# Window cleaning robot with station

**Who needs it and why**
- Households with tall, outward or hard-to-reach panes, who now clean from a ladder or pay someone.
- The robot wipes upright glass by itself. A portable station powers it, secures it and stores it.

**Business**
- 200,000 sets a year.
- Direct cost ex works: 100 USD for robot and station.
- We make household appliances, with our own moulding, sheet-metal, machining, electronics and assembly lines. Regular suppliers cover castings, extrusions, powder metal, springs, rubber, textiles, motors and energy storage.

**Cleaning**
- Framed and frameless panes from 300 × 400 mm, glass from 3 mm thick.
- Wipes to within 10 mm of a frame's sides and 15 mm of its corner points.
- Climbs at 80 mm/s or more, and carries 80 ml of cleaning liquid.
- Works up to 4.5 m from the station.

**Size and mass**
- Robot: at most 300 × 300 × 90 mm.
- Station with the robot inside, ready for the shelf: at most 400 wide, 300 deep, 370 mm high.
- Whole set: at most 8 kg, carried in one hand.

**Power**
- Robot rated 24 V, 96 W.
- Mains 100 to 240 V through a standard detachable lead (station side IEC 60320 C8).
- 1.8 hours of cleaning without mains.

**Safety**
- On wet upright glass it holds a pull of 40 N down the pane, its own weight included.
- A power cut must not drop it.
- If it lets go, it is caught after a free fall of up to 1.5 m, and the station stays where it stands.
- IEC 60335-1 and its parts for cleaning appliances.

**Environment**
- Drips, mist and mild detergent on the robot. The station stands indoors on a smooth floor.

---

## What the pane asks of the robot

Two load cases rule the robot. It must cling to wet glass with 40 N pulling down, and climb with its own 20 N (about 2 kg full, an estimate) plus the drag of pad and cable. A third rules everything between robot and floor: a fall of 1.5 m.

| Choice | Taken | Rejected, and why |
|---|---|---|
| Footprint | Square, two tracks, flat pad | Two spinning discs of 130 mm: each leaves 65 × (√2 − 1) = 27 mm at a corner point; 15 is allowed |
| Energy | Packs in the station, power by cable | Packs on the robot: 0.94 kg more to hold and to catch, and a line against falls is needed anyway |
| Cable | Braked reel | Loose cable: the robot falls through all its slack |
| Stowing | Robot upright in a pocket | Flat: 272 for the robot, 7 of walls and 41 of folded handle make 320 mm; 300 is allowed |

## Clinging without stalling the tracks

The blades of a 70 mm impeller end at a radius of 34 mm, which at 34,000 rpm gives 121 m/s. Half of 1.2 × 121² is 8.8 kPa with no flow; I count on 8 kPa. Over the seal's loop of 163 × 214 mm that is 279 N.

This force belongs on the tracks, where it makes grip, and not on the wet pad. So the pad's plate floats on four springs. They press it with 12 N when the glass pushes it in by 1.2 of its 2.4 mm. At most 267 N stays on the tracks, since the foam seal takes a share too, and 40 N then needs a friction coefficient of at least 0.15. Webs 36 mm deep carry the suction across the chassis floor to the track cassettes.

## Driving, and standing still without power

Each side has a brushed 370 motor (14 mN m at 6,000 rpm), a 50:1 worm, a 1:1 toothed belt and a 3:1 spur stage.

- Speed: 6,000 / 150 = 40 rpm; 28 teeth of 5 mm give 93 mm/s.
- Force: 14 mN m × 150 × 0.34 = 0.71 N m. On a pitch radius of 22.3 mm that is 32 N a side, 64 N in all. The 34 % is an estimate to be tested.

The worm's lead angle is 4.6°, so it locks while friction stays above 0.08. Planetary gearmotors would waste less, but each would need a brake. The cost aim decides for the worm. It also decides for one cassette design, used twice by turning it half round.

At the motors' limit (1.1 N m at the track wheel) the spur gears see at least 68 N on module 0.6 teeth 5.85 mm wide. That is over 60 MPa at the pinion's root, too much for acetal in long service, so these gears are sintered steel. Shafts of 4.95 mm run in bronze bushes. The worm's far end runs in a 683 ball bearing, whose saddle takes the thrust both ways.

## Finding edges and frames

On frameless glass, a sprung plunger at each corner stands 2 mm past the glass plane, less than the thinnest pane. Its 45° flank lets the pane's edge push it back in. It is fully out 17 mm before the pad's window reaches the edge, which is 0.18 s at full speed.

At a frame, each end panel slides in 1.5 mm with its two posts and breaks a light beam. Plungers and bumpers share one small switch board, eight per robot.

Each corner also carries a spinning brush, which a cam lifts 4 mm to the glass. Its bristles come within 11.7 mm of a frame's corner point.

## Catching a fall

The 5 mm cable holds power cores, a data core and an aramid member. Three layers of six turns on a 100 mm barrel hold 2π × 6 × (52.5 + 57.5 + 62.5) = 6.5 m.

The reel's brake falls in on a fall or when the 24 V rail fails, and a clutch then slips at 1.2 N m. Through 3:1 gears, on the innermost layer, that is 3.6 / 0.0525 = 69 N. After 1.5 m of free fall the robot stops in 20 × 1.5 / (69 − 20) = 0.6 m there, and in 0.8 m on the outermost layer, where the cable gets 58 N. The last metre of cable always stays on the drum for this.

69 N exceeds the station's weight of about 57 N, so a suction cup grips the floor: 65 kPa on 126 mm is 810 N. A rope with a carabiner is the station's second line. The robot has none, so its cable anchor must bear a jammed reel, at least up to what the cup holds. No sum shows yet that its four 2.9 mm screws, their bosses and ribs do.

## Materials and processes at 200,000 a year

| Family | Material | Process | What it asks of the shape |
|---|---|---|---|
| Robot shells, posts, station covers | PC-ABS; V0 grade round the mains parts | Injection moulding | Draft of 0.5 to 1° on most walls, cored bosses |
| Drive frames, worm cases, impeller | PA6-GF30 | Injection moulding | Slides for cross holes |
| Wheels, pulleys, cams | Acetal | Injection moulding | One flange welded on after the belt |
| Reel drum, brush rings | PA6 | Injection moulding | Running play for swelling |
| Spur gears; bushes | Sintered steel; bronze | Pressed, sintered | Straight profiles, keys |
| Worm; worm wheel | Stainless 303; phosphor bronze | Turned; turned and hobbed | Square bore in the wheel |
| Shafts | Stainless 304 | Cold headed | Square end, knurl |
| Tracks, belts, floor cup | EPDM; aramid cords in tracks and belts | Compression moulding | Flash off the working faces |
| Cable clamp, cup plate, battery strap | Galvanised steel | Stamped | Flat blanks |
| Hook strips, pad, strap | Fabric | Die cut | Flat outlines |

Bought parts include motors, pumps, ball jets, slip ring, batteries, converter, supply, bearings and screws. Three diameters of thread-forming screw hold nearly all the plastic.

## Liquid, leads and hoses

The tank's inside, about 51.5 × 58.5 × 27.9 mm, is 84 cm³, enough for 80 ml with the pickups in it. Two small pumps each feed one nozzle with three jets, tilted 35° toward the glass.

In the station, the power board feeds the 24 V rail from the 27 V supply, or from two packs when mains fails, through a step-up converter that holds 27 V too. A slip ring passes it to the cable. The first pack stands in the base. The second stands on end beside the reel, strapped to the inner frame, since the cup's hoses take the room in front of the first. In the robot, leads run under the webs to plugs on the main board.

## Assembly and service

1. Build cassettes, corners and fan aside.
2. Screw the cassettes to the chassis. Push each bumper on against its springs, lift it into the floor's slots and screw it.
3. Add fan, pumps and main board, then close the shell with the tank and cable anchor in it.
4. Fit seal, springs, plate and hook strips.
5. In the station, fit the base, then pocket, door and sides as one unit, then the frame with reel, boards and second pack, rear cover and handle.

Four plugs in the plate hide the screws that free it. Under the plunger's tip, a pull-off collar frees each brush. With the shell off, each post's cap levers out to clean the sensor.

## Check against the brief

| Target | Verdict |
|---|---|
| Robot 300 × 300 × 90 | Met: 272.3 × 271 × 77.5 |
| Station 400 × 300 × 370 | Met: 345 × 256 × 327, handle folded |
| 8 kg, one hand | To be weighed: 7.85 kg, with a folding handle. That leaves 0.15 kg for thicker walls at lugs and rope eye, and for any larger packs |
| Panes from 300 × 400, 3 mm | Missed in frames narrower than 370 mm: it fits, but sweeps 370 mm when it turns. There it must climb and descend without turning and edge sideways by slight steering, a path still to be tested |
| 10 mm from the sides | Met where the robot touches the frame: 7.0 at the ends, 5.8 at the wider flank. How close it steers its flanks is to be tested |
| 15 mm from corner points | Met with a brush in every post: √(16.8² + 15²) − 10.8 = 11.7 at the wider flank, and 10.7 at the other. The wider flank may stand up to 4.2 mm off the frame for this, which depends on the steering still to be tested. With brushes on one side only, the robot would have to turn to reach all four corners, which it can't in frames under 370 mm. There it still hangs on the untested path above |
| 80 mm/s | Met with 24 V at the motors: 93. The converter holds the rail at 27 V on the packs too, and the cable takes up to 3 V of that. Without it, the target would be missed from 23.6 V at the packs, well before half charge: their 21.9 V would give 93 × 18.9 / 24 = 73 |
| 80 ml | Met, but only just: pickups and lid take about 3 of the 84 cm³ |
| 4.5 m reach | Met: about 5.1, after the metre on the drum and 0.4 inside robot and station |
| 24 V, 96 W | To be tested: fan (85 W) and tracks (24 W) together exceed it, so the controller must throttle the fan, to 96 − 24 − 6 = 66 W when tracks and brushes draw their full power |
| 1.8 h without mains | Missed at the rated 96 W: two packs hold 2 × 21.9 V × 4.5 Ah = 197 Wh, and cable, converter and reel take some 20 W (an estimate), so 197 / (96 + 20) = 1.7 h. On the packs the controller must therefore hold the robot to an average of 90 W: 197 / (90 + 20) = 1.8 h, to be tested. That leaves nothing for ageing, nor for the charge left in the packs below the converter's 19 V, so larger packs or a lower draw must be worked out. One pack would last 98.6 / (96 + 20) = 0.85 h at full power |
| Mains 100 to 240 V, C8 | Met: the supply is rated for 100 to 240 V, and the C8 inlet for 2.5 A, of which 1.5 are drawn |
| 40 N on wet glass | To be tested: needs friction of at least 0.15 with 24 V at the fan. An average of 90 W leaves the fan 90 − 24 − 6 = 60 W beside tracks and four brushes: 8 × (60 / 85)^(2/3) = 6.3 kPa puts 209 N on the tracks, and it needs 0.19. Without the converter, a nearly flat pack would give the fan 19 − 3 = 16 V: 8 × (16 / 24)² = 3.6 kPa would leave 112 N, and it would need 0.36 |
| Power cut | The packs take over, and the worms lock while friction stays above 0.08; changeover, and the lock under the fan's vibration, to be tested. If it creeps, the motors need brakes |
| 1.5 m fall, station stays | To be tested: 0.6 to 0.8 m of slip by calculation, plus the brake's delay. The cup needs a smooth floor. Missed with a jammed reel, for which the station's lugs and rope eye are not sized, and the robot's anchor not worked out |
| Drips and detergent | To be tested; the robot's boards must be varnished, which isn't in the model yet |
| IEC 60335 | To be tested |
| 100 USD | Not costed: parts and labour must be added up before release. Brushed motors, the repeated cassette, the shared switch board and moulded parts serve it; the second pack, the converter and four brushes with motors count against it |

One more trade-off remains: the worm wastes over half of the motor's power. And one hazard stays open: the station's screwed lugs are not sized for a jammed reel, where the rope is the backup. Lugs and rope eye must be sized for the cup's 810 N, which may take thicker walls. The rope pulls only once the cup has let go, so its eye must also bear whatever more a drop with the reel jammed shows.

The model that follows doesn't have such lugs and such an eye yet. To be worked out are the pull's way from the reel through screws, lugs and walls to the cup, the eye's load in that drop, and the robot's cable anchor under 810 N, or whatever more that drop puts on the cable. All three hold up the release, since someone may stand under the window.

design.py (build123d, millimetres) builds the pieces and their assembly, and ends with product, the parts list, where each made piece names the folder of its shop programs. Its other words: bodies: what moves as one, the first standing still; joins: how the copies of a body hold; joints: a tree, each at 0 in the pose drawn; stops: copies that meet at the end of a range; couples: gears, screws, belts and cables; springs: their two ends; cables: drawn only; order: each copy with the way it comes from, and how far; show: about six seconds of the product at work; beside: lies by the product; bends: pressed aside as the other moves; limbs: a latch, tab or flap that bends as part of its piece; yearly: how many are made in a year; spec: the ratings, loads, sizes and flows of such a product; drives: what moves each axis; tools: tool points with their payload. Part 1 of 5:

FILE: design.py
"""Window cleaning robot with its station. The robot lies glass side up: x across the tracks, y along them, z toward the glass."""

import math

from build123d import *


DRAFT, FINE, SEAT_DRAFT, SHUT_DRAFT = 1, 0.6, 0.53, 3  # degrees: usual walls; ribs, bores and deep walls; seats of keyed bushes; edges at which a mould shuts
SHUT_SLOPE = math.tan(math.radians(SHUT_DRAFT))
WALL = 2
BOSS, PILOT, CLEAR = 6.4, 2.3, 3.2  # for 2.9 thread-forming screws
SMALL_BOSS, SMALL_PILOT, SMALL_CLEAR = 4.8, 1.75, 2.4  # for 2.2 screws

# Robot body
HALF = 135.5  # middle to the face of an end panel
FLOOR_Z = 62  # glass side of the chassis floor
UNDER_Z = FLOOR_Z - WALL
INTAKE_D, INTAKE_FLAT, INTAKE_STEP, INTAKE_Z = 83, 52, 1.7, 67.5
GRILLE_HOLE, GRILLE_PITCH, GRILLE_RINGS = 2.2, 3.9, 6
BAY_X, BAY_Y = 86, 56  # cut-outs for the tracks
LAMP_AT, RESET_AT, RESET_D, PORT_AT = (-23, -64), (39, -64), 3, (47, 54.5)
PORT_SIZE, SLOT_COVER_AT, SLOT_COVER_SIZE, DIMPLE_AT, FINGER_AT, FINGER_SIZE = (24, 11), (-67, 60), (5, 11), (-67, 72), (46, 78), (28, 16)
WEB_T, WEB_Z, BAY_WEB, SIDE_WEB, END_WEB, END_WEB_L, HOSE_HOLE = 2.2, 24, 43.5, 84, 109.5, 214, 8  # the webs under the floor
TIE_AT, TIE_HEAD_AT = (89, 9), (91, 17)  # the middle of each cassette is screwed to a web at its foot, and to the floor at its head
CHAMBER_AT, CHAMBER_SIZE, CHAMBER_Z = (31.5, -64), (27, 8), 52  # round the pressure sensor and the reset switch
FOAM_T, FOAM_GAP, RUBBER_GRIP = 3, 2, 0.5  # gaskets, free and fitted; oversize of rubber plugs
PANEL_W, PANEL_Z0, PANEL_Z1 = 219, 18, 72
LUG_T, ROOT_R = 2.5, 0.8  # screwed lugs, and the radius at the foot of webs and walls
GUTTER_Y, GUTTER_T, GUTTER_Z = 126, 1.6, 65.5
SHOULDER_X, SHOULDER_END, SHOULDER_Z, CHEEK_T, CHEEK_END, FENDER_END, FLANK_BAY = 133.7, 111.5, (51.5, 68), 1.8, 84, 91, (117.5, 99)
ARCH = [(FLANK_BAY[1], UNDER_Z), (98.5, 63), (93, 63.7)]  # y, z: the shoulder's underside, over the belt
CHEEK = [(SHOULDER_END, 59), (FLANK_BAY[1] + 0.2, 59), *ARCH, (CHEEK_END, 68), (CHEEK_END, 71), (87, 71), (96, 66.5), (SHOULDER_END, 66.5)]
FENDER = [(100.8, UNDER_Z), *ARCH, (FENDER_END, 63.9), (FENDER_END, GUTTER_Z), (100.3, GUTTER_Z), (100.8, FLOOR_Z)]
NOZZLE_Z, NOZZLE_SIZE, DISH_SIZE, DISH_DEPTH, JET_PITCH = 50.5, (30, 13), (72, 24), 5, 8.5
JET_D, JET_Z, JET_TILT, GALLERY_Z = 4, 2.3, 35, -2.5  # ball jets, aimed toward the glass
HOSE_AT = (0, NOZZLE_Z + 0.5)
SHELL_SIZE, SHELL_R, SHELL_Z0, SHELL_Z1, SHELL_SLOPE = (258, 266.6), 26, 9.5, 17.2, 56
SHELL_IN = SHELL_Z0 + WALL
SHELL_SCREW, SHELL_SEAT_Z = (49, 116), 22
COVER_D, COVER_Z = 198, 3.5
STRAP_W, STRAP_T, CAP_SIZE, CAP_Y = 30, 2, (35, 21), 89.5
CAP_SCREW, STRAP_L, STRAP_SLIDE, STRAP_CORE_T = (9, 84), 194, 5, 0.4
STRAP_PLY = (STRAP_T - STRAP_CORE_T) / 2
BLOCK_Y, BLOCK_SCREW_X, BLOCK_SIZE, BLOCK_ROOF = 110.8, 11, (34, 21, 3.5), COVER_Z + 1.7
CLAMP_Y, CLAMP_SCREW, CLAMP_Z, CLAMP_T = 67.5, (8, 7), 19, 2
TETHER_D, CLAMP_GAP, TETHER_WAY = 5, 4, (13, 17)  # the way: the shell's opening under the cable block
SPINE_X, SPINE_WIDE_X, SPINE_KNEE, SPINE_R = (3.2, 5.7), (6.6, 8.5), 87, 50  # the anchor's ribs: their inner and outer faces at the clamp, and beside the way
YOKE_Y, YOKE_Z, YOKE_T, YOKE_ARM_T = 120.7, 20.5, 2.5, 1.3
FORK_Z, FORK_T, FORK_BACK, FORK_REACH, FORK_PLAY = 17, 1.4, 2, 8.5, 0.4  # round the drive frames' ends; the reach: each way from the end
FILLER_R, FILLER_ANGLE, FILLER_D, FILLER_STUD_R = 87, 45, 9, 73
BUTTON_D = 10

# Floating plate
PLATE_SIZE, PLATE_Z, SKIRT_Z, PLATE_NOTCH_D, PLATE_TRAVEL = (262, 257), 73.5, 68, 41, 2.4
WINDOW, BAND, BAND_Z = (121, 165), (152, 199), 70
HOLE_D, HOLE_PITCH, HOLE_ROWS = 2.6, 5.7, (4.5, 10.2)  # rows: out from the window's edge
SLOT_X, SLOT_SIZE = 109.3, (21.6, 108)
GUIDE_AT, PLUG_D = (69, 91), 9.6
GUIDE_D, GUIDE_Z, WELL_Z = 6, 66.5, 58
STRIP_T, STRIP_SINK, END_STRIP, END_STRIP_Y, SIDE_STRIP, SIDE_STRIP_X = 0.5, 0.3, (116, 15), 119.5, (13, 114), 88.5
CORNER_STRIP = [(64, 127), (64, 112), (78, 112), (116, 72), (116, 60), (129, 60), (129, 92), (112, 97), (98, 111), (94, 127)]
SEAL_SIZE, SEAL_W, SEAL_R, SEAL_SINK, SEAL_H, BEAD_W, BEAD_H = (169, 220), 6, 14, 0.8, 7.5, 1.5, 4

# Corner posts; their own +x points along the end panel, inboard
POST_AT, POST_D, POST_Z0, POST_SEAM, POST_Z1 = (120, 120.5), 30, 18, 46.5, 72
POST_WALL, DECK_Z, POST_GUIDE, POST_SCREW, SLEEVE_BORE = 1.8, 44.5, 31.5, 43, 26.2
EAR_ROOT, EAR_END, EAR_HALF, EAR_FLARE = 25, POST_SCREW + 4.5, 5.4, (DECK_Z - POST_Z0) * SHUT_SLOPE
TIP_D, TIP_Z0, TIP_Z1, PLUNGER_TRAVEL, TIP_SHOULDER, NOSE_R, NOSE_FLANK = 14.4, 70.5, 77.5, 4, (5.3, 75.2), 2.1, 45
STEM_D, STEM_Z0, STEM_Z1, TUBE_D, TUBE_Z, TIP_SEAT, CAP_T = 2.95, 35, 75, 7.5, 65.5, 74, 1.5
TROUGH_X, TROUGH_Y, TROUGH_W, TROUGH_DEPTH, TROUGH_LEAD_Z = (10, 23), 2, 4, 0.4, POST_Z0 + CAP_T + 0.3  # in the cap, for the sensor's lead
BRUSH_D, BRUSH_Z, TUFTS, TUFT_D, TUFT_R, TUFT_Z, RING_Z = 24.4, 69, 8, 2.2, 9.7, 72.5, 71.5
BRUSH_BARREL_D, BRUSH_FOOT, TUFT_FOOT, DRAG_Z, DRAG_SQUEEZE, THRUST_WASHER_T = 22.8, 58.5, 63, (63, 67), 0.6, 0.5
CAM_MODULE, CAM_TEETH, CAM_PINION_TEETH, CAM_Z0, CAM_Z1 = 0.5, 44, 24, 47, 50.3
CAM_R, CAM_TURN, BRUSH_LIFT, FOLLOWER_D, BRUSH_SEAT, COLLAR_Z = 9, 90, 4, 2.4, 53, 64.3
N20_X, N20_SCREW_Y = CAM_MODULE * (CAM_TEETH + CAM_PINION_TEETH) / 2, 4.5
SENSOR_Z, SENSOR_SCREWS = 24, [(-7.4, 0), (6.8, 0)]
SWITCH_BEAM = 8.4  # of an optical switch, over its board

# Bumpers: each end panel and its two posts slide as one
BUMPER_TRAVEL, BUMPER_PLAY, BUMPER_HOOK, SOCKET_ROOM = 1.5, 0.4, 3.5, 0.6  # play: to each side; hook: the lift that puts its guides into their slots
BUMPER_GUIDE, BUMPER_GUIDE_Z, BUMPER_SCREW_X = (POST_AT[0] - POST_GUIDE, POST_AT[1]), FLOOR_Z + 0.5, POST_AT[0] - POST_SCREW
BUMPER_PIN, BUMPER_PIN_D, BUMPER_PIN_Z = (35, 124), 4.5, 33
BUMPER_SPRING, BUMPER_SPRING_D, BUMPER_SEAT = (97.5, 55.5), 6, END_WEB + WEB_T / 2 - 0.05  # x, z
FLAG_AT, FLAG_GAP, FLAG_BOARD_Y = (61.5, 47.5), 0.7, 128  # x, z; the flag stands so far clear of the beam

# Track cassette; its own x is the robot's y, its y the robot's z, and its z points outboard
TRACK_SPAN, TRACK_Z, TRACK_X, TRACK_W, TRACK_R, TRACK_PITCH, WHEEL_TEETH = 50, 50.5, 100.5, 16, 25, 5, 28
WHEEL_X, WHEEL_W, WHEEL_R, WHEEL_FLANGE, WHEEL_RECESS = 99, 17.8, 21.85, 47, 37.4
BELT_SPAN, BELT_Z, BELT_X, BELT_W, BELT_R, BELT_PITCH, PULLEY_TEETH = 160, 40, 119.5, 12, 22.3, 8, 16
PULLEY_R, PULLEY_FLANGE, PULLEY_RECESS, FLANK_X = 19.35, 41, 31.4, 134.5
HUB_CAP_D, HUB_CAP_FACE, HUB_CAP_X, HUB_DIMPLE_D = 32.4, 30, HALF, 16
TRACK_TOOTH, BELT_TOOTH, TOOTH_ROOM = (1.1, 2.4, 1.6), (1.3, 3.8, 2.7), 0.3  # high, wide at the root and at the tip; the wheels' grooves are larger all round
FLANGE_T, CORD_T, CORD_COVER = 1.2, 0.3, 1  # rings that guide the belts on their second side, and the belts' cords
HOUSING_X, HOUSING_SIZE, HOUSING_Z, HOUSING_STEP = 119, (103, 23), 39.5, 56
HOOK_AT, HOOK_W, HOOK_WINDOW, FLANK_COVER_X = (HOUSING_SIZE[0] / 2, 41), 9.8, 2, FLANK_X + 0.3  # the far flank's cover
FRAME_X, FRAME_T, FRAME_L, FRAME_SCREW_X, FRAME_SCREW_Y = 96, 2.5, 215, 101.5, (-104, -66, 66, 104)
FRAME_FOOT = SHELL_IN + FORK_PLAY
SHAFT_D, SHAFT_SQUARE, HUB_BORE, SEAT_L, BUSH_BORE, BUSH_D, BUSH_L = 4.95, 3.5, 4.88, 7, 5, 8, 5
BUSH_KEY_W, BUSH_KEY_R, IDLER_SEAT, IDLER_PIN_L, WHEEL_BUSH_X = 1.6, 4.6, 104, 16, 102
IDLER_BUSH_D, IDLER_BUSH_L = 7, 4
GLASS_Z, PAD_T = TRACK_Z + TRACK_R, 3
PLATE_ON_GLASS = round(PLATE_Z + STRIP_T - STRIP_SINK + PAD_T - GLASS_Z, 1)
MODULE, PINION_TEETH, IDLER_TEETH, GEAR_TEETH, GEAR_BACKLASH, GEAR_X = 0.6, 18, 60, 54, 0.08, 89
WORM_MODULE, WORM_D, WORM_L, WORM_WHEEL_TEETH, WORM_WHEEL_W, WORM_X = 0.5, 6.2, 12, 50, 5, 83.5
MOTOR_D, MOTOR_L, MOTOR_FACE, MOTOR_PILOT, MOTOR_SCREW_PITCH, MOTOR_TURN, MOTOR_SHAFT_L = 24.4, 31, 61.5, 6.5, 17, 20, 16.5  # size 370
CASE_T, CASE_END, CASE_Y, CASE_ROOF, CASE_SLIDE = 2.5, 96.5, (12, 55.5), 76.2, 1.5
WORM_BEARING, WORM_BEARING_AT = (3, 7, 3), 90.5  # size 683
HOUSING_SCREWS, COVER_SCREWS, CASE_SCREWS = [(-48, 31.3), (0, 35.5), (48, 31.3)], [(-90, 28), (-27, 20.5)], [(55, 48), (101, 24), (101, 44)]
SHAFT_END, WHEEL_SHAFT_END, THRUST_GAP = 131.5, 124.5, 1.15  # the gap holds a bush's flange and the end play
CASE_X, WORM_SHAFT_X, WHEEL_HUB_X = FRAME_X - CASE_T, WORM_X - WORM_WHEEL_W / 2, WHEEL_BUSH_X + THRUST_GAP
THRUST_X, WORM_THRUST_X = FRAME_X - THRUST_GAP, CASE_X - THRUST_GAP
WORM_ANGLE = math.degrees(math.atan(WORM_MODULE / WORM_D))
WORM_LEAD = math.pi * WORM_MODULE
WORM_Z = BELT_Z - (WORM_D + WORM_MODULE * WORM_WHEEL_TEETH) / 2
DRIVE_AXIS, RETURN_AXIS = (-TRACK_SPAN / 2, TRACK_Z), (TRACK_SPAN / 2, TRACK_Z)
PINION_AXIS, WORM_AXIS = (-BELT_SPAN / 2, BELT_Z), (BELT_SPAN / 2, BELT_Z)

# Fan, spray and boards
FAN_D, FAN_SCREW_R, FAN_Z, FAN_TOP, FAN_CUP_Z, EYE_D = 82, 46, 44, UNDER_Z - FOAM_GAP, 14, 34
IMPELLER_D, IMPELLER_Z, BLADE_Z, BLADES, ROTOR_FLAT_Z = 70, 47, 54.5, 9, 49
NECK_T, NECK_Z, NECK_GAP, COLLAR_T = 1.2, 61, 0.25, 1.2
BEARING_Z, STATOR_Z, FAN_BOARD_Z, FAN_BOARD_D, FAN_BOARD_SCREWS = (21.5, 41), 22.5, 37.6, 62, [(-24, 0), (24, 0)]
TANK_AT, TANK_SIZE, TANK_Z0, TANK_Z1, TANK_SCREWS, TANK_OUTLETS = (41.3, 77), (55, 62), 12.5, 42, [(9.5, 52), (9.5, 96)], [(22, 88), (34, 100)]
VENT_AT, SINKER_D, SINKER_L, SINKER_Y = (55, 76), 8, 12, 62
SINKER_Z = TANK_Z0 + 1.6 + SINKER_D / 2
TANK_POST, TANK_POST_GAP = (6, 1.4), 0.2  # the arms of the cross-shaped post on the tank's lid, and its gap to the chassis' floor
BARB_D, BARB_L, BARB_NECK, BARB_COLLAR, NOZZLE_TAIL_L = 3.9, 3, 3, (4.4, 1), 8  # hose tails for 2.5 x 4 tube; the collar: across, long
PUMPS, PUMP_Z, PUMP_D, PUMP_L, PUMP_SCREW = [(-61, 62.5), (-48, 90.5)], 47, 16, 40, 13
SPEAKER_AT, SPEAKER_D = (-45, 70), 28
BOARD_T, MAIN_AT, MAIN_SIZE, MAIN_Z, MAIN_SCREW = 1.6, (0, -78), (120, 52), 50, (55, 21)
PLUG_H, POWER_PLUG_H, SENSOR_PADS = 7, 11, [(-3.4, 8.6), (0, 8.6), (3.4, 8.6)]  # where the leads meet their contacts: small plugs, and series VH, which has room to stand 16.5 high
FAN_LEAD_PADS, WINDING_PADS = [(x, -24) for x in (-5.4, -1.8, 1.8, 5.4)], [(x, 19.75) for x in (-13, -3, 7)]
PORTS_AT, MEMBRANE_SIZE = (25.5, LAMP_AT[1]), (10, 6)
MAIN_PLUGS = {"left track": (-42, -56.5), "left pump": (-30, -56.5), "tether": (-19.5, -57.5), "speaker": (-9.8, -56.5), "fan": (2.5, -57.5), "right pump": (30, -56.5), "right track": (42, -56.5),
              "corner 1": (44, -99.5), "corner 2": (55.5, -72), "corner 3": (-55.5, -72), "corner 4": (-44, -99.5), "brush 1": (34, -99.5), "brush 2": (55.5, -91), "brush 3": (-55.5, -83), "brush 4": (-34, -99.5), "button": (0, -99.5),
              "bumper 1": (43, -82), "bumper 2": (55.5, -83), "bumper 3": (-18, -87), "bumper 4": (-28, -87)}

# Station; its own origin is on the floor under its middle, and its door faces -y
STATION_AT = (340, 320)
STATION_W, STATION_D, STATION_H, THICK = 312, 215, 327, 3.4
BASE_Z, PLINTH_Z, INNER_X, SKIN_Y, SKIN_Z, SKIN_R = 8, 33, 148.3, 106.5, 326, 18
BASE_IN, SKIN_IN = BASE_Z + THICK, SKIN_Z - THICK
BIG_BOSS, BIG_PILOT, BIG_CLEAR = 7.6, 2.8, 3.8  # for 3.5 thread-forming screws
LUG_X, LUG_END, LUG_SIZE, LUG_CORE, BASE_SEAT, POCKET_SEAT = 136, 131.5, (13, 9), (141.4, 4.8, 11), 34, 7  # the side panels' lugs; their core: from x, wide, deep
BASE_SCREWS, POCKET_SCREWS, FRAME_SCREWS = (24, 66), (100, 254), (170, 240)  # y of those from below, and z of those from the back
POCKET_X, POCKET_BACK, POCKET_FRONT, POCKET_Z0, POCKET_Z1, LEDGE_Z, STOWED_Z, APRON_X, APRON_Z = 138, -8, -89.6, 27, 317, 303, 163, 142.2, 103
LEDGE_FLARE = (POCKET_BACK - POCKET_FRONT) * SHUT_SLOPE  # the ledges widen toward the front, behind the side panels' rims
LEDGE_TOP = [(POCKET_BACK + THICK, LEDGE_Z), (POCKET_FRONT, LEDGE_Z - 1)]  # y, z
APRON_PINS = [(x, z) for x in (-139.7, 139.7) for z in (70, 280)]  # locate it for welding
MAGNET_X, MAGNET_Z, MAGNET_SIZE = 107, 310.5, (28, 9, 12)
HINGE, HINGE_D, DOOR_Z0, DOOR_OPEN, TAB_X, TAB_SIZE = (-102.5, 39), 6, 35, 65, 133, (11, 2.5)
EDGE_X, EDGE_DEPTH, TAIL_ROOT, TAIL_TIP, STOP_D = (143.3, 147.6), 13, (12.4, 17), (76, 3), 9  # the tail's back: y and z from the hinge
DISC_D, STRIP_W, TRIM_T, FLAP_W, FLAP_T, FLAP_TRAVEL, CHANNEL_Y = 180, 41, 2.2, 38, 2.2, 42, 47
FUNNEL_Y, FUNNEL_D, EYELET_D, EYELET_Z, CABLE_SLOT = 22, 32, 15, (-22, -16), 7
SCOOP_W, SCOOP_L, SCOOP_DEPTH, SEAM_R = 33, 10.5, 2.2, 3
KEYS, LAMPS, LAMP_D = [(0, 75, 20), (-38, 59, 16), (38, 59, 16)], [(6.6 * k, 53) for k in range(-2, 3)], 3.4  # keys: x, y, diameter
KEY_BOARD_Z, KEY_BOARD_AT, KEY_BOARD_SIZE, KEY_SCREWS = 310, (0, 64), (104, 36), [(-24, 76), (24, 76), (-21, 50.5), (21, 50.5)]
PIVOT_Z, PIVOT_D, PIVOT_CAP_D, HANDLE_X, HANDLE_T, HANDLE_R, GRIP_T, HANDLE_FOLD = 284, 20, 34, 159, 10, 155, 22, 23
HANDLE_SWING, KEY_ANGLE, KEY_R, PIVOT_HEAD = 90 + HANDLE_FOLD, 30, 15, HANDLE_X + HANDLE_T + 0.5
INNER_Y, INNER_Z0, INNER_Z1, INNER_HALF, TOP_SCREWS = 62, 52, 303, 142.4, [(-120, 84), (120, 84)]  # inner frame
REAR_SCREWS, INLET_AT, EYE_AT = [(x, z) for x in (-132, 132) for z in (64, 278)], (-110, 262), (0, 285)  # x, z
REEL_AT, REEL_D, BARREL_D, REEL_Y0, REEL_Y1, JOURNAL_D, REEL_SCREW_R = (50, 200), 160, 100, 8, 42, 28, 34
JOURNAL_PLAY = 0.3  # off the nylon journals, which swell in damp air
REEL_MODULE, REEL_TEETH, REEL_PINION_TEETH, CLUTCH_Y, CLUTCH_D, CLUTCH_L = 1.5, 60, 20, 45.5, 10, 15
WINDER_AT = (REEL_AT[0] - REEL_MODULE * (REEL_TEETH + REEL_PINION_TEETH) / 2, REEL_AT[1])
SLIP_RING_Y, SLIP_RING_SCREWS_R, ROTOR_D, GROMMET_D = 69, 22, 7.9, 11
COUPLER_AT, COUPLER_D, COUPLER_L, WINDER_L = (7, 18), 8, 30, 86
COUPLER_Y = REEL_Y1 - COUPLER_D / 2
WINDER_SCREWS = [(x, z) for x in (-24, 9) for z in (-9, 9)]
CUP_D, CUP_PLATE_D, CUP_PLATE_T, CUP_T, CUP_SCREW, CUP_PORTS, FOOT_AT = 130, 90, 1.5, 2.5, (24, 24), [(9, 12), (-9, 12)], (135, 86)
CUP_SEAT, FOOT_H = BASE_Z - 0.8 * CUP_T, 7  # the station's weight presses the cup's lip 1 mm down, until the feet stand
POCKET_RIBS, POCKET_RIB_Y, POCKET_RIB_T = (-110, -55, 55, 110), -92, 1.8  # the base's ribs under the pocket: x, front end, thickness
BEAM_Y, BEAM_T, BEAM_Z, RUNG_T, END_RUNG_X = (0, 20), 2.5, PLINTH_Z - 1, 2.2, LUG_X - 3  # the base's two deep webs
BATTERY_AT, BATTERY_SIZE, VACUUM_AT, VALVE_AT, FLANGE_SCREW, FLANGE_Z = (0, 45), (132, 24, 72), (102, 36), (-102, 36), 19, 20
PACK_AT, PACK_SCREW, PACK_STRAP_T = (-83, 224), 41, 1.5  # the second battery, on end beside the reel: x, z; its strap's screws, each way
CONVERTER_AT, CONVERTER_SIZE = (75, 105), (60, 34, 13)  # on the power board
SUPPLY_AT, SUPPLY_SIZE, SUPPLY_SCREW = (-58, 106), (129, 97, 30), 40
POWER_AT, POWER_SIZE, POWER_Y, POWER_SCREW = (70, 105), (100, 80), 72, (45, 35)
POWER_PLUGS = {"supply": (26, 86), "battery": (76, 71), "second battery": (60, 71), "tether": (63, 138), "winder": (41, 139), "pump": (103, 71), "valve": (93, 71), "keys": (94, 139)}  # x, z
KEY_PLUG, KEY_ROOT, SWITCH_H, KEY_GAP = (40, 76), (20, 65), 5, 0.45


# Places
def four(x, y):
    return [(x, -y), (x, y), (-x, y), (-x, -y)]


def polar(r, angle, about=(0, 0)):
    return about[0] + r * math.cos(math.radians(angle)), about[1] + r * math.sin(math.radians(angle))


def ring(r, count, start=0, about=(0, 0)):
    return [polar(r, start + 360 * k / count, about) for k in range(count)]


def moved(points, by):
    return [(x + by[0], y + by[1]) for x, y in points]


def bearing_of(a, b):
    return math.degrees(math.atan2(b[1] - a[1], b[0] - a[0]))


def between(a, ra, b, rb):
    """The point ra from a and rb from b, to the right of the line from a to b."""
    d = math.dist(a, b)
    return polar(ra, bearing_of(a, b) - math.degrees(math.acos((ra**2 + d**2 - rb**2) / (2 * ra * d))), a)


def meshed(driver, turn, teeth, driven, its_teeth):
    """How far a gear is turned to mesh with its driver."""
    line = bearing_of(driver, driven)
    return line + 180 + 180 / its_teeth - (turn - line) * teeth / its_teeth


def round_loop(span, pitch, teeth, r):
    """A place at each tooth of a belt, r from the wheels' centres, with its x pointing outward."""
    run = [Pos(span / 2 - k * pitch, r) * Rot(0, 0, 90) for k in range(round(span / pitch))]
    bend = [Pos(-span / 2, 0) * Rot(0, 0, 90 + 360 * k / teeth) * Pos(r, 0) for k in range(teeth // 2)]
    return [Rot(0, 0, turn) * place for turn in (0, 180) for place in run + bend]


IDLER_AXIS = between(PINION_AXIS, MODULE * (PINION_TEETH + IDLER_TEETH) / 2, DRIVE_AXIS, MODULE * (IDLER_TEETH + GEAR_TEETH) / 2)
IDLER_TURN = meshed(DRIVE_AXIS, 0, GEAR_TEETH, IDLER_AXIS, IDLER_TEETH)
PINION_TURN = meshed(IDLER_AXIS, IDLER_TURN, IDLER_TEETH, PINION_AXIS, PINION_TEETH)
FILLER_AT = polar(FILLER_R, FILLER_ANGLE)
FAN_SCREWS = ring(FAN_SCREW_R, 4, 45)
CAP_SCREWS = four(*CAP_SCREW)
CLAMP_SCREWS = moved(four(*CLAMP_SCREW), (0, CLAMP_Y))
PUMP_SCREWS = [(x, y + d) for x, y in PUMPS for d in (-PUMP_SCREW, PUMP_SCREW)]
TIE_SCREWS = [TIE_AT, (-TIE_AT[0], -TIE_AT[1])]
MOTOR_SCREWS = ring(MOTOR_SCREW_PITCH / 2, 2, 90 + MOTOR_TURN)
MOTOR_HOLES = [(WORM_Z - b, WORM_X + a) for a, b in MOTOR_SCREWS]
MAIN_SCREWS = moved(four(*MAIN_SCREW), MAIN_AT)
FRAME_LUGS = [(y, FRAME_SCREW_X) for y in FRAME_SCREW_Y] + [TIE_HEAD_AT[::-1]]
CASSETTE_SCREWS = [(s * x, s * y) for s in (1, -1) for y, x in FRAME_LUGS]
FLANGE_SCREWS = [(x + d, y) for x, y in (VACUUM_AT, VALVE_AT) for d in (-FLANGE_SCREW, FLANGE_SCREW)]
ORIGIN = [(0, 0)]
ALONG_X = Plane.YZ  # a sketch in y and z; its heights are x
ALONG_Y = Plane.XZ  # a sketch in x and z; its heights are -y
FLIP = Rot(180, 0, 0)


# Sketches
def disc(d, at=ORIGIN):
    with BuildSketch() as sketch:
        with Locations(at):
            Circle(d / 2)
    return sketch.sketch


def oblong(w, h, r=0, at=ORIGIN):
    with BuildSketch() as sketch:
        with Locations(at):
            RectangleRounded(w, h, r) if r else Rectangle(w, h)
    return sketch.sketch


def span(x0, x1, y0, y1, r=0):
    return oblong(abs(x1 - x0), abs(y1 - y0), r, [((x0 + x1) / 2, (y0 + y1) / 2)])


def slot(a, b, d):
    with BuildSketch() as sketch:
        with Locations(((a[0] + b[0]) / 2, (a[1] + b[1]) / 2)):
            SlotCenterToCenter(math.dist(a, b), d, rotation=bearing_of(a, b))
    return sketch.sketch


def outline(points, r=0):
    """A polygon with all corners rounded by r, or each by its own third number."""
    with BuildSketch() as sketch:
        with BuildLine():
            Polyline([point[:2] for point in points], close=True)
        make_face()
        if r:
            fillet(sketch.vertices(), r)
        for x, y, own in (point for point in points if len(point) > 2):
            fillet(sketch.vertices().sort_by_distance((x, y, 0))[0], own)
    return sketch.sketch


def joined(*sketches, less=(), r=0):
    """Sketches united, others cut from them, and the sharp corners rounded."""
    with BuildSketch() as sketch:
        for item in sketches:
            add(item)
        for item in less:
            add(item, mode=Mode.SUBTRACT)
        if r:
            ends = lambda v: [e.tangent_at(k) for e in sketch.edges() for k in (0, 1) if (e @ k - v.center()).length < 1e-4]
            fillet([v for v in sketch.vertices() if abs(ends(v)[0].dot(ends(v)[1])) < 0.99], r)
    return sketch.sketch


def sector(r, start, end):
    with BuildSketch() as sketch:
        with BuildLine():
            CenterArc((0, 0), r, start, end - start)
            Polyline(polar(r, end), (0, 0), polar(r, start))
        make_face()
    return sketch.sketch


def hull(a, ra, b, rb):
    """Two circles and the tangents between them."""
    line, lean = bearing_of(a, b), math.degrees(math.acos((ra - rb) / math.dist(a, b)))
    with BuildSketch() as sketch:
        with BuildLine():
            first = CenterArc(a, ra, line + lean, 360 - 2 * lean)
            second = CenterArc(b, rb, line - lean, 2 * lean)
            Line(first @ 1, second @ 0)
            Line(second @ 1, first @ 0)
        make_face()
    return sketch.sketch


def involute(module, teeth, backlash=0.12):
    """A 20 degree gear with a tooth on +x, and round roots."""
    pitch, angle = module * teeth / 2, math.radians(20)
    base, root, tip = pitch * math.cos(angle), pitch - 1.25 * module, pitch + module
    foot = pitch - module
    roll = lambda r: math.tan(math.acos(base / r)) - math.acos(base / r)
    half = lambda r: math.degrees((math.pi * module - 2 * backlash) / (4 * pitch) + roll(pitch) - roll(max(r, base)))
    edges = []
    for k in range(teeth):
        at = lambda r, side, k=k: polar(r, 360 * k / teeth + side * half(r))
        edges += [Edge.make_three_point_arc(at(foot, -1), at(pitch, -1), at(tip, -1)), Edge.make_line(at(tip, -1), at(tip, 1)),
                  Edge.make_three_point_arc(at(tip, 1), at(pitch, 1), at(foot, 1)), Edge.make_three_point_arc(at(foot, 1), polar(root, 360 * (k + 0.5) / teeth), at(foot, -1, k + 1))]
    return Face(Wire(edges))


def teeth_at(places, depth, root, tip):
    """Trapezoids that reach depth along each place's x, and a little behind it."""
    lean = (root - tip) / 2 / abs(depth) * 0.4
    back = -math.copysign(0.4, depth)
    corners = [(back, -root / 2 - lean), (depth, -tip / 2), (depth, tip / 2), (back, root / 2 + lean)]
    tooth = outline(corners if depth > 0 else corners[::-1])  # anticlockwise either way
    return Sketch([(place * tooth).face() for place in places])


# Features of the part that is being built
def rise(sketch, z0, z1, draft=DRAFT, on=Plane.XY, mode=Mode.ADD):
    """The sketch at z0, extruded to z1 and narrowing by the draft."""
    solids = []
    for face in sketch.faces():
        face = face if face.normal_at().Z > 0 else -face
        solid = extrude(face, amount=abs(z1 - z0), taper=draft, mode=Mode.PRIVATE).solid()
        solids.append(on.location * Pos(0, 0, z0) * (solid if z1 > z0 else solid.mirror(Plane.XY)))
    add(solids, mode=mode)


def sink(sketch, z0, z1, draft=DRAFT, on=Plane.XY):
    """A pocket with its mouth at z0."""
    rise(sketch, z0, z1, draft, on, Mode.SUBTRACT)


def turned(profile, at=ORIGIN, on=Plane.XY, mode=Mode.ADD):
    """A profile of (radius, z), revolved about z at each place."""
    solid = revolve(Plane.XZ.location * outline(profile).face(), Axis.Z, mode=Mode.PRIVATE).solid()
    add([on.location * Pos(x, y) * solid for x, y in at], mode=mode)


def pegs(d, z0, z1, at=ORIGIN, draft=FINE, on=Plane.XY):
    """Round bosses, d across at their root z0."""
    turned([(0, z0), (d / 2, z0), (d / 2 - abs(z1 - z0) * math.tan(math.radians(draft)), z1), (0, z1)], at, on)


def holes(d, z0, z1, at=ORIGIN, draft=0, lead=0, on=Plane.XY):
    """Holes with their mouth at z0, and a lead-in chamfer there."""
    mouth = [(d / 2 + lead, z0), (d / 2, z0 + math.copysign(lead, z1 - z0))] if lead else [(d / 2, z0)]
    turned([(0, z0), *mouth, (d / 2 - abs(z1 - z0) * math.tan(math.radians(draft)), z1), (0, z1)], at, on, Mode.SUBTRACT)


def pilots(z0, z1, at, d=PILOT, on=Plane.XY):
    """Cored holes for thread-forming screws."""
    holes(d, z0, z1, at, FINE, 0.3, on)


def rim_at(part, z):
    """The outer edges of the flat faces at that height."""
    return [edge for face in part.faces().filter_by(Plane.XY) if abs(face.center().Z - z) < 1e-3 for edge in face.outer_wire().edges()]


def ribs(sketches, z0, z1, r=ROOT_R):
    """Drafted ribs that stand on a wall at z0, with a radius at their feet."""
    wall, behind = oblong(400, 400), z0 - math.copysign(1, z1 - z0)
    with BuildPart() as part:
        rise(wall, z0, behind, 0)
        for sketch in sketches:
            rise(sketch, z0, z1, FINE)
        fillet([edge for edge in part.edges().filter_by_position(Axis.Z, z0 - 0.01, z0 + 0.01) if max(map(abs, tuple(edge @ 0.5)[:2])) < 199], r)
        sink(wall, z0, behind, 0)
    return part.solids()


# ---------------------------------------------------------------- Robot: body
def seal_line(out):
    """The middle line of the plate's seal, offset outward."""
    w, h = SEAL_SIZE
    return oblong(w - SEAL_W + 2 * out, h - SEAL_W + 2 * out, SEAL_R - SEAL_W / 2 + out)


def seal_loop(width):
    return joined(seal_line(width / 2), less=[seal_line(-width / 2)])


def guide_d(z):
    """The drafted guide on a post's ear, at that height."""
    return BOSS - 2 * (z - POST_SEAM) * math.tan(math.radians(FINE))


def post_socket(more=0):
    """The room of a post in the chassis. At the end of the bumper's travel the post lands on its round end."""
    r = POST_D / 2 - (UNDER_Z - POST_SEAM) * math.tan(math.radians(FINE)) + SOCKET_ROOM
    return slot((POST_AT[0], POST_AT[1] - BUMPER_TRAVEL + SOCKET_ROOM), (POST_AT[0], 170), 2 * (r + more))


def through_floor(sketch, low, high):
    """A wall that passes through the floor, drafted both ways from it."""
    rise(sketch, UNDER_Z, FLOOR_Z, 0)
    rise(sketch, UNDER_Z, low, FINE)
    rise(sketch, FLOOR_Z, high, FINE)


def cut_to(profile, plan):
    """A wall with that plan, cut to a profile in y and z."""
    with BuildPart() as wall:
        through_floor(plan, UNDER_Z - 5, PLATE_Z)
        rise(outline(profile), 100, 140, 0, ALONG_X, Mode.INTERSECT)
    return wall.part


def shoulder():
    """A deep wall wraps round the post, a fender arches over the belt, and a stepped cheek runs up to the plate's skirt."""
    (low, high), cheek = SHOULDER_Z, SHOULDER_X - CHEEK_T
    wrap = lambda end: joined(post_socket(WALL), less=[post_socket(), span(SHOULDER_X, 150, 90, 200), span(POST_AT[0], 150, SHOULDER_END, 200), span(90, POST_AT[0], end, 200)])
    walls = [cut_to(CHEEK, joined(span(cheek, SHOULDER_X, 80, SHOULDER_END), less=[post_socket(1)])), cut_to(FENDER, span(FLANK_BAY[0] - 1, cheek + 1, 80, 105))]
    with BuildPart() as part:
        rise(wrap(SHOULDER_END), UNDER_Z, low, FINE)
        rise(wrap(GUTTER_Y + GUTTER_T / 2), UNDER_Z, FLOOR_Z, 0)
        rise(wrap(GUTTER_Y + GUTTER_T / 2), FLOOR_Z, high, FINE)
        add(walls)
        rise(span(FLANK_BAY[0] - CHEEK_T, FLANK_BAY[0], FENDER_END, FLANK_BAY[1] + CHEEK_T), FLOOR_Z, GUTTER_Z, FINE)
        sink(span(125, 140, 107.5, 115), high, FLOOR_Z + 2.3, 3)
    return part.part


def all_corners(shape):
    return [turn * its for its in (shape, shape.mirror(Plane.YZ)) for turn in (Rot(0, 0, 0), Rot(0, 0, 180))]


def webs():
    """They carry the 280 N of suction to the cassettes, so that the plate's guides sink by 0.8 at most."""
    round_fan = [oblong(2 * SIDE_WEB, WEB_T, 0, [(0, -BAY_WEB), (0, BAY_WEB)]), oblong(WEB_T, 2 * BAY_WEB, 0, [(-BAY_WEB, 0), (BAY_WEB, 0)])]
    sides = [oblong(WEB_T, END_WEB + BAY_WEB + WEB_T / 2, 0, [(s * SIDE_WEB, s * (BAY_WEB + WEB_T / 2 - END_WEB) / 2)]) for s in (1, -1)]
    ties = [span(s * BAY_WEB, s * TIE_AT[0], s * (TIE_AT[1] - WEB_T / 2), s * (TIE_AT[1] + WEB_T / 2)) for s in (1, -1)]
    return ribs([oblong(END_WEB_L, WEB_T, 0, [(0, -END_WEB), (0, END_WEB)]), *round_fan, *sides, *ties], UNDER_Z, WEB_Z)


def tied(at, t, low):
    """A rib from the end web to each of four places."""
    rise(oblong(t, at[1] - END_WEB, 0, four(at[0], (at[1] + END_WEB) / 2)), UNDER_Z, low, FINE)

def make_chassis():
    edge, guides, gutter = HALF - WALL - BUMPER_TRAVEL - SOCKET_ROOM, four(*GUIDE_AT), GUTTER_Y + GUTTER_T / 2
    shoulders, deep_webs = all_corners(shoulder()), webs()
    gutters = ribs([oblong(2 * (POST_AT[0] - 16.5), GUTTER_T, 0, [(0, -GUTTER_Y), (0, GUTTER_Y)])], FLOOR_Z, GUTTER_Z, 0.5)
    chamber = ribs([oblong(CHAMBER_SIZE[0] + 4, CHAMBER_SIZE[1] + 4, 3, [CHAMBER_AT])], UNDER_Z, CHAMBER_Z)
    with BuildPart() as chassis:
        bays = [oblong(100, 2 * BAY_Y, 2, [(s * (BAY_X + 50), 0) for s in (1, -1)]), oblong(40, 2 * FLANK_BAY[1], 0, [(s * (FLANK_BAY[0] + 20), 0) for s in (1, -1)])]
        reliefs = [*all_corners(post_socket()), oblong(40, 40, 0, four(POST_AT[0] + 20, SHOULDER_END + 20))]
        tongues = [span(s * (BAY_X - 4), s * (FRAME_X - 0.3), s * 2, s * 24, 2) for s in (1, -1)]  # for the cassettes' middle screws
        rise(joined(joined(oblong(2 * SHOULDER_X, 2 * edge), less=bays + reliefs), *tongues), UNDER_Z, FLOOR_Z, 0)
        # Deep webs, which leave room for the posts, the track motors and the hoses
        add(deep_webs)
        sink(joined(*all_corners(post_socket(WALL / 2))), WEB_Z, UNDER_Z, 0)
        sink(oblong(20, 10, 0, four(102, END_WEB)), WEB_Z, SHOULDER_Z[0])
        for s in (1, -1):
            sink(span(s * 64, s * 100, s * 14, s * 60), WEB_Z, WORM_Z + MOTOR_D / 2 + 1, 25)
            holes(HOSE_HOLE, s * (END_WEB + WEB_T), s * (END_WEB - WEB_T), [HOSE_AT], on=ALONG_Y)
        # Shoulders round the posts, and the gutter ribs behind the end panels, with room for the nozzles' dishes
        add(shoulders)
        add(gutters)
        sink(oblong(84, 20, 3, [(0, -gutter - 10.2), (0, gutter + 10.2)]), UNDER_Z, GUTTER_Z, 0)
        # Intake boss
        turned([(0, FLOOR_Z), (INTAKE_D / 2, FLOOR_Z), (INTAKE_D / 2 - 0.3, FLOOR_Z + INTAKE_STEP), (INTAKE_FLAT / 2, INTAKE_Z), (0, INTAKE_Z)])
        turned([(0, UNDER_Z), (34, UNDER_Z), (33.5, FLOOR_Z + 1.4), (INTAKE_FLAT / 2, INTAKE_Z - WALL), (0, INTAKE_Z - WALL)], mode=Mode.SUBTRACT)
        # The label field and the service window
        sink(joined(span(-31, 31, 43, 82, 2), span(-12, 19, -69, -59, 2)), FLOOR_Z, FLOOR_Z - 0.3, 0)
        sink(seal_loop(SEAL_W + 0.2), FLOOR_Z, FLOOR_Z - SEAL_SINK, 0)
        # Spring wells and guide pins of the plate
        pegs(21, UNDER_Z, WELL_Z - WALL, guides, 3)
        holes(17.4, FLOOR_Z, WELL_Z, guides, DRAFT)
        pegs(8, WELL_Z, GUIDE_Z - 1.5 - PLATE_TRAVEL, guides)
        pegs(GUIDE_D, WELL_Z, GUIDE_Z, guides)
        pilots(GUIDE_Z, WELL_Z - 0.8, guides)
        # Bosses for fan, cassettes, main board and pumps
        for seat, at in ((FAN_Z + WALL, FAN_SCREWS), (WEB_Z, TIE_SCREWS), (MAIN_Z, MAIN_SCREWS), (PUMP_Z, PUMP_SCREWS)):
            pegs(BOSS, UNDER_Z, seat, at)
        rise(oblong(1.4, 12, 0, [(x + d, y) for x, y in PUMPS for d in (0, 16)]), UNDER_Z, PUMP_Z + PUMP_D / 2, FINE)
        # For the bumpers: slots for the posts' guides, pins that steady their lower edges, seats of their springs, and flags for their switches
        x, y = BUMPER_GUIDE
        sink(joined(*all_corners(slot((x, y - BUMPER_TRAVEL), (x, y - BUMPER_PLAY), guide_d(UNDER_Z) + 2 * BUMPER_PLAY))), FLOOR_Z, UNDER_Z, 0)
        pegs(BUMPER_PIN_D, UNDER_Z, BUMPER_PIN_Z, four(*BUMPER_PIN))
        tied(BUMPER_PIN, 1.8, BUMPER_PIN_Z + 4)
        for s in (1, -1):
            tied((BUMPER_SPRING[0] + s * (BUMPER_SPRING_D / 2 + 1.2), BUMPER_SEAT + 2), 1.3, SHOULDER_Z[0] + 1)
        tied((FLAG_AT[0], FLAG_BOARD_Y - BOARD_T - SWITCH_BEAM - FLAG_GAP), 1.8, FLAG_AT[1] - 5)
        # Screw tubes of the top shell
        pegs(10.6, UNDER_Z, SHELL_SEAT_Z - 1, four(*SHELL_SCREW))
        tied((SHELL_SCREW[0], SHELL_SCREW[1] - 2), 4, WEB_Z)
        holes(6.8, FLOOR_Z, SHELL_SEAT_Z + 2.5, four(*SHELL_SCREW), FINE)
        holes(7, SHELL_SEAT_Z - 1, SHELL_SEAT_Z, four(*SHELL_SCREW), lead=0.4)
        holes(CLEAR + 0.4, SHELL_SEAT_Z, UNDER_Z, four(*SHELL_SCREW))
        for seat, depth, at in ((FAN_Z + WALL, 14, FAN_SCREWS), (WEB_Z, 14, TIE_SCREWS), (MAIN_Z, 10.5, MAIN_SCREWS), (PUMP_Z, 9.5, PUMP_SCREWS)):
            pilots(seat, seat + depth, at)
        # Two finger pockets at the cable end
        fingers = [(s * FINGER_AT[0], FINGER_AT[1]) for s in (1, -1)]
        rise(oblong(FINGER_SIZE[0] + 4, FINGER_SIZE[1] + 4, 3, fingers), UNDER_Z, UNDER_Z - 3, 5)
        sink(oblong(*FINGER_SIZE, 1.5, fingers), FLOOR_Z, FLOOR_Z - 3, 5)
        # The pressure ports and the reset hole end in this chamber, which the main board shuts
        add(chamber)
        sink(oblong(CHAMBER_SIZE[0] + 0.3, CHAMBER_SIZE[1] + 0.3, 1.2, [CHAMBER_AT]), CHAMBER_Z, UNDER_Z)
        # Lamp, reset pin, pressure ports, service ports, cassette screws and the grille
        holes(PLUG_D, FLOOR_Z, UNDER_Z, [LAMP_AT])
        holes(RESET_D, FLOOR_Z, UNDER_Z, [RESET_AT])
        holes(1, FLOOR_Z, UNDER_Z, moved([(2.5 * k, 0) for k in (-1, 0, 1)], PORTS_AT))
        sink(oblong(*SLOT_COVER_SIZE, 1, [SLOT_COVER_AT]), FLOOR_Z, UNDER_Z, 0)
        holes(2.5, FLOOR_Z, FLOOR_Z - 1, [DIMPLE_AT])
        sink(oblong(*PORT_SIZE, 5, [PORT_AT]), FLOOR_Z, UNDER_Z, 0)
        holes(CLEAR, FLOOR_Z, UNDER_Z, CASSETTE_SCREWS)
        holes(GRILLE_HOLE, INTAKE_Z, INTAKE_Z - WALL, ORIGIN + [p for k in range(1, GRILLE_RINGS + 1) for p in ring(k * GRILLE_PITCH, 6 * k, 15 * k)])
    return chassis.part


def plate_outline(inset=0):
    w, h = PLATE_SIZE
    return joined(oblong(w - 2 * inset, h - 2 * inset), less=[disc(PLATE_NOTCH_D + 2 * inset, four(*POST_AT)), oblong(20, 20, 0, four(130, 130))], r=7 - inset)


def corner_strip_outline(sx=1, sy=1):
    return outline([(sx * x, sy * y) for x, y in CORNER_STRIP], 1.5)


def make_pad_plate():
    under, guides = PLATE_Z - WALL, four(*GUIDE_AT)
    with BuildPart() as plate:
        rise(plate_outline(), SKIRT_Z, PLATE_Z)
        sink(plate_outline(1.7), SKIRT_Z, under)
        sink(oblong(12, 120, 0, [(-PLATE_SIZE[0] / 2, 0), (PLATE_SIZE[0] / 2, 0)]), SKIRT_Z, SKIRT_Z + 2.5, 35)
        # A bead presses the foam seal by 16 % at rest, and by 32 % on the glass, where it has to seal
        rise(seal_line(BEAD_W / 2), under, under - BEAD_H)
        sink(seal_line(-BEAD_W / 2), under - BEAD_H, under)
        # Sunken band round the window, with an island for each guide screw
        rise(oblong(BAND[0] + 3, BAND[1] + 3, 9), under, BAND_Z - WALL, 25)
        sink(oblong(*BAND, 7.5), PLATE_Z, BAND_Z, 25)
        pegs(17, BAND_Z - WALL, PLATE_Z, guides, 12)
        pegs(13, BAND_Z - WALL, GUIDE_Z - 1.5, guides)
        holes(PLUG_D, PLATE_Z, GUIDE_Z, guides)
        holes(GUIDE_D + 0.4, GUIDE_Z - 1.5, GUIDE_Z, guides, lead=0.3)
        sink(oblong(*WINDOW, 4), BAND_Z, BAND_Z - WALL, 0)
        sink(oblong(*SLOT_SIZE, 2.5, [(-SLOT_X, 0), (SLOT_X, 0)]), PLATE_Z, under, 0)
        # Beds of the hook strips
        beds = [oblong(*END_STRIP, 1.5, [(0, -END_STRIP_Y), (0, END_STRIP_Y)]), oblong(*SIDE_STRIP, 1.5, [(-SIDE_STRIP_X, 0), (SIDE_STRIP_X, 0)])]
        sink(joined(*beds, *(corner_strip_outline(*s) for s in four(1, 1))), PLATE_Z, PLATE_Z - STRIP_SINK, 0)
        # Two rows of suction holes all round
        sides = [(s * (WINDOW[0] / 2 + row), k * HOLE_PITCH) for s in (1, -1) for row in HOLE_ROWS for k in range(-14, 15)]
        ends = [(k * HOLE_PITCH, s * (WINDOW[1] / 2 + row)) for s in (1, -1) for row in HOLE_ROWS for k in range(-10, 11)]
        holes(HOLE_D, BAND_Z, BAND_Z - WALL, sides + ends)
    return plate.part


def flat_piece(sketch, thickness):
    with BuildPart() as piece:
        rise(sketch, 0, thickness, 0)
    return piece.part


def make_end_strip():
    return flat_piece(oblong(*END_STRIP, 1.5), STRIP_T)


def make_side_strip():
    return flat_piece(oblong(*SIDE_STRIP, 1.5), STRIP_T)


def make_right_corner_strip():
    return flat_piece(corner_strip_outline(), STRIP_T)


def make_left_corner_strip():
    return flat_piece(corner_strip_outline(-1), STRIP_T)


def make_plate_seal():  # soft skinned polyurethane
    with BuildPart() as seal:
        rise(seal_line(SEAL_W / 2), 0, SEAL_H, 3)
        sink(seal_line(0.4 - SEAL_W / 2), SEAL_H, 0, 3)
    return seal.part


def make_chamber_gasket():  # chassis and board squeeze it by a third
    w, h = CHAMBER_SIZE
    return flat_piece(joined(oblong(w + 4.4, h + 4.4, 3.2), less=[oblong(w - 0.4, h - 0.4, 1)]), FOAM_T)


def make_screw_plug():
    r = (PLUG_D + RUBBER_GRIP) / 2
    with BuildPart() as plug:
        turned([(0, 0), (r - 0.3, 0), (r, -0.4), (r, -2.5), (r - 0.5, -3), (3.5, -3), (3.4, -1.3), (0, -1.3)])
    return plug.part


def rubber_cover(w, h, r):
    with BuildPart() as cover:
        rise(oblong(w + RUBBER_GRIP, h + RUBBER_GRIP, r + RUBBER_GRIP / 2), 0, -WALL, 0)
        rise(oblong(w + 3, h + 3, r + 1.5), -WALL, -WALL - 1.2, 0)  # the suction draws this lip against the floor
        sink(oblong(w - 3, h - 3, max(r - 1.5, 0.5)), 0, -1.7)
    return cover.part


def make_port_cover():
    with BuildPart() as cover:
        add(rubber_cover(*PORT_SIZE, 5))
        rise(oblong(3, PORT_SIZE[1] - 5, 1, [(-4, 0)]), -1.7, -0.3)
    return cover.part


def make_slot_cover():
    return rubber_cover(*SLOT_COVER_SIZE, 1)


def make_reset_plug():  # shuts the reset hole; a pin works the switch through its solid stem
    r = (RESET_D + RUBBER_GRIP) / 2
    with BuildPart() as plug:
        turned([(0.9, 0), (r, 0), (r, -WALL), (r + 1, -WALL), (r + 1, -WALL - 1), (0.9, -WALL - 1), (0.8, -6.6), (0, -6.6), (0, -WALL), (0.85, -WALL)])
    return plug.part


FLAG_BOARDS = [Pos(s * FLAG_AT[0], FLAG_AT[1], FLAG_BOARD_Y) * FLIP * Rot(0, 0, -90 * s) for s in (1, -1)]


def either_side(x, y):
    return [(x, y), (-x, y)]


def bumper_holes():
    """Seen along the robot's z: the holes for the posts' guides and screws, and the slots for the chassis' pins."""
    (x, y), pin = BUMPER_PIN, BUMPER_PIN_D - 0.5
    slots = [slot((s * x, y + BUMPER_PLAY), (s * x, y + BUMPER_TRAVEL - BUMPER_PLAY), pin + 2 * BUMPER_PLAY + 0.2) for s in (1, -1)]
    return joined(disc(BOSS + 0.1, either_side(*BUMPER_GUIDE)), disc(CLEAR + 0.2, either_side(BUMPER_SCREW_X, POST_AT[1])), *slots)


def make_end_panel():
    """The bar of a bumper. Its own y is the robot's z, and its z points outward."""
    inner, floor, at = HALF - WALL, HALF - DISH_DEPTH, [(0, NOZZLE_Z)]
    guide, board_screws = BUMPER_GUIDE[0], [tuple((place * Pos(x, y)).position)[:2] for place in FLAG_BOARDS for x, y in SENSOR_SCREWS]
    (w, h), (nw, nh) = DISH_SIZE, NOZZLE_SIZE
    with BuildPart() as panel:
        rise(span(-PANEL_W / 2, PANEL_W / 2, PANEL_Z0, PANEL_Z1, 1), inner, HALF, 0)
        fillet(rim_at(panel, HALF), 0.6)
        # Dished recess of the nozzle
        loft([Pos(0, 0, inner) * oblong(w + 2, h + 3, 10.5, at).face(), Pos(0, 0, floor - WALL) * oblong(nw + 7, nh + 5.6, 8.5, at).face()])
        loft([Pos(0, 0, HALF) * oblong(w, h, 9, at).face(), Pos(0, 0, floor) * oblong(nw + 4, nh + 2.4, 7, at).face()], mode=Mode.SUBTRACT)
        sink(oblong(nw + 0.2, nh + 0.2, 6.1, at), floor, floor - WALL, 0)
        # Lugs for the posts, whose gussets slide under the floor, slotted lugs for the chassis' pins, and two ribs
        for s in (1, -1):
            lug = span(s * (BUMPER_SCREW_X - 4), s * (guide + 5.1), POST_SEAM - 0.08, POST_SEAM + LUG_T + 0.13)
            gussets = [span(s * (guide + d), s * (guide + d + 1.5), POST_SEAM, UNDER_Z - 0.1) for d in (-5.1, 3.6)]
            rise(joined(lug, *gussets), inner, POST_AT[1] - 5.5, SEAT_DRAFT)
        rise(oblong(11, WALL, 0, either_side(BUMPER_PIN[0], BUMPER_PIN_Z + 1.7)), inner, BUMPER_PIN[1] - 4.5, FINE)
        sink(bumper_holes(), -BUMPER_PIN_Z, -POST_SEAM - LUG_T - 1, 0, ALONG_Y)
        rise(oblong(184, 1.2, 0, [(0, 24.5), (0, 29.5)]), inner, inner - 5, FINE)
        # Cross-shaped pegs guide the springs, and bosses carry the two optical switches' boards
        across, springs = BUMPER_SPRING_D - 1.3, either_side(*BUMPER_SPRING)
        rise(joined(oblong(across, 1.4, 0, springs), oblong(1.4, across, 0, springs)), inner, BUMPER_SEAT + BUMPER_TRAVEL + 2, FINE)
        pegs(SMALL_BOSS, inner, FLAG_BOARD_Y, board_screws)
        pilots(FLAG_BOARD_Y, inner + 0.4, board_screws, SMALL_PILOT)
    return panel.part


JETS = [Pos(k * JET_PITCH, 0, JET_Z) * Rot(-JET_TILT, 0, 0) for k in (-1, 0, 1)]


def make_nozzle_head():
    """Three ball jets with swirl chambers are pressed in, aimed toward the glass. At 2 bar they make 90 ml a minute into 60 degree cones of mist, whose middles land 35 mm ahead."""
    (w, h), seats, floor = NOZZLE_SIZE, [(jet.position.X, 0) for jet in JETS], JET_Z - JET_D / 2
    with BuildPart() as head:
        rise(oblong(w + 5, h + 4, 8), 0, GALLERY_Z, 0)
        rise(oblong(w, h, 6), 0, 5)
        sink(oblong(w - 2.6, h - 2.6, 4.8), 5, 4.2, 10)
        holes(7, 4.2, 3, seats, 35)
        # Gallery, and the jets' seats with their feed holes
        sink(oblong(w - 5, h - 5, 3.5), GALLERY_Z, GALLERY_Z + 1.5)
        sink(oblong(2.4, h - 6, 1, ring(JET_PITCH / 2, 2)), GALLERY_Z + 1.5, JET_Z)
        holes(JET_D - 0.08, 3, floor, seats, lead=0.3)
        holes(1.4, floor, GALLERY_Z, moved(seats, (0, -1)))
    return head.part


def barbs(z0, z1, at=ORIGIN):
    """Spigots for 2.5 x 4 silicone tube."""
    pegs(3.1, z0, z1, at)


def hose_tails(z0, z1, at=ORIGIN):
    """Spigots with a collar and a barb, which keeps the tube on under pressure."""
    way, (across, long) = math.copysign(1, z1 - z0), BARB_COLLAR
    collar, crest, neck = z0 + way * long, z1 - way * BARB_L, BARB_NECK / 2
    turned([(0, z0), (across / 2 + 0.05, z0), (across / 2, collar), (neck, collar + way * 0.2), (neck, crest - way * 0.1), (BARB_D / 2, crest), (neck - 0.05, z1), (0, z1)], at)


def make_nozzle_back():
    with BuildPart() as back:
        rise(oblong(NOZZLE_SIZE[0] + 2, NOZZLE_SIZE[1] + 1, 6.5), 0, 1.3, 0)
        rise(oblong(NOZZLE_SIZE[0] - 5.2, NOZZLE_SIZE[1] - 5.2, 3.4), 1.3, 1.9, 0)
        hose_tails(0, -NOZZLE_TAIL_L)
        holes(1, 1.9, -NOZZLE_TAIL_L)
    return back.part


def hook_room(side, low, high):
    """As wide as a hook's arm, which narrows toward its catch."""
    with BuildPart() as room:
        rise(span(side * (HOOK_AT[0] + low), side * (HOOK_AT[0] + high), HOOK_AT[1] - HOOK_W / 2, HOOK_AT[1] + HOOK_W / 2), FLANK_COVER_X, HOUSING_X - 3, SHUT_DRAFT)
    return room.part


def hook(side):
    end, inner = HOOK_AT[0], FLANK_COVER_X
    arm = [(end + 0.3, inner), (end + 1.8, inner), (end + 1.6, 116.9), (end + 0.3, 116.9), (end - 0.6, 118.5), (end - 0.6, HOUSING_X - 0.1), (end + 0.1, HOUSING_X - 0.1)]
    room = hook_room(side, -5, 5)
    with BuildPart() as part:
        rise(outline([(side * x, z) for x, z in arm]), -20, -60, 0, ALONG_Y)
        add(room, mode=Mode.INTERSECT)
    return part.part


def make_flank_cover():  # closes the far flank
    """In the cassette's frame. Two hooks catch behind the belt housing."""
    inner, hooks = FLANK_COVER_X, [hook(s) for s in (1, -1)]
    with BuildPart() as cover:
        rise(span(-107, 107, 15, 65.5, 2), inner, inner + WALL, 0)
        add(hooks)
        holes(HUB_CAP_D + 3, inner, HUB_CAP_X + 0.4, [PINION_AXIS, WORM_AXIS], 60)  # room for the hub caps
        sink(oblong(HOOK_WINDOW, HOOK_W, 0, either_side(HOOK_AT[0] + 0.3 - HOOK_WINDOW / 2, HOOK_AT[1])), inner, inner + WALL, 0)
        rise(oblong(16, 1.2, 0, [(x, HOUSING_Z + s * (HOUSING_SIZE[1] / 2 + 0.5)) for x in (-30, 25) for s in (1, -1)]), inner, inner - 3, 0)
    return cover.part


def anchor_ribs():
    """Two ribs run from the clamp's bosses past the tether's way, and a yoke takes its outward pull to the shell's screws."""
    inner, outer = ([(x, CLAMP_Y - CLAMP_SCREW[1]), (x, SPINE_KNEE, SPINE_R), (wide, BLOCK_Y - TETHER_WAY[1] / 2, SPINE_R), (wide, YOKE_Y)] for x, wide in zip(SPINE_X, SPINE_WIDE_X))
    with BuildPart() as part:
        rise(outline(outer + inner[::-1]), SHELL_IN, CLAMP_Z - 0.2, FINE)
        rise(slot((BLOCK_SIZE[0] / 2 - YOKE_T, YOKE_Y), SHELL_SCREW, YOKE_ARM_T), SHELL_IN, YOKE_Z, FINE)
        mirror(about=Plane.YZ)
        rise(oblong(BLOCK_SIZE[0], YOKE_T, 0, [(0, YOKE_Y)]), SHELL_IN, YOKE_Z, FINE)
    return part.part
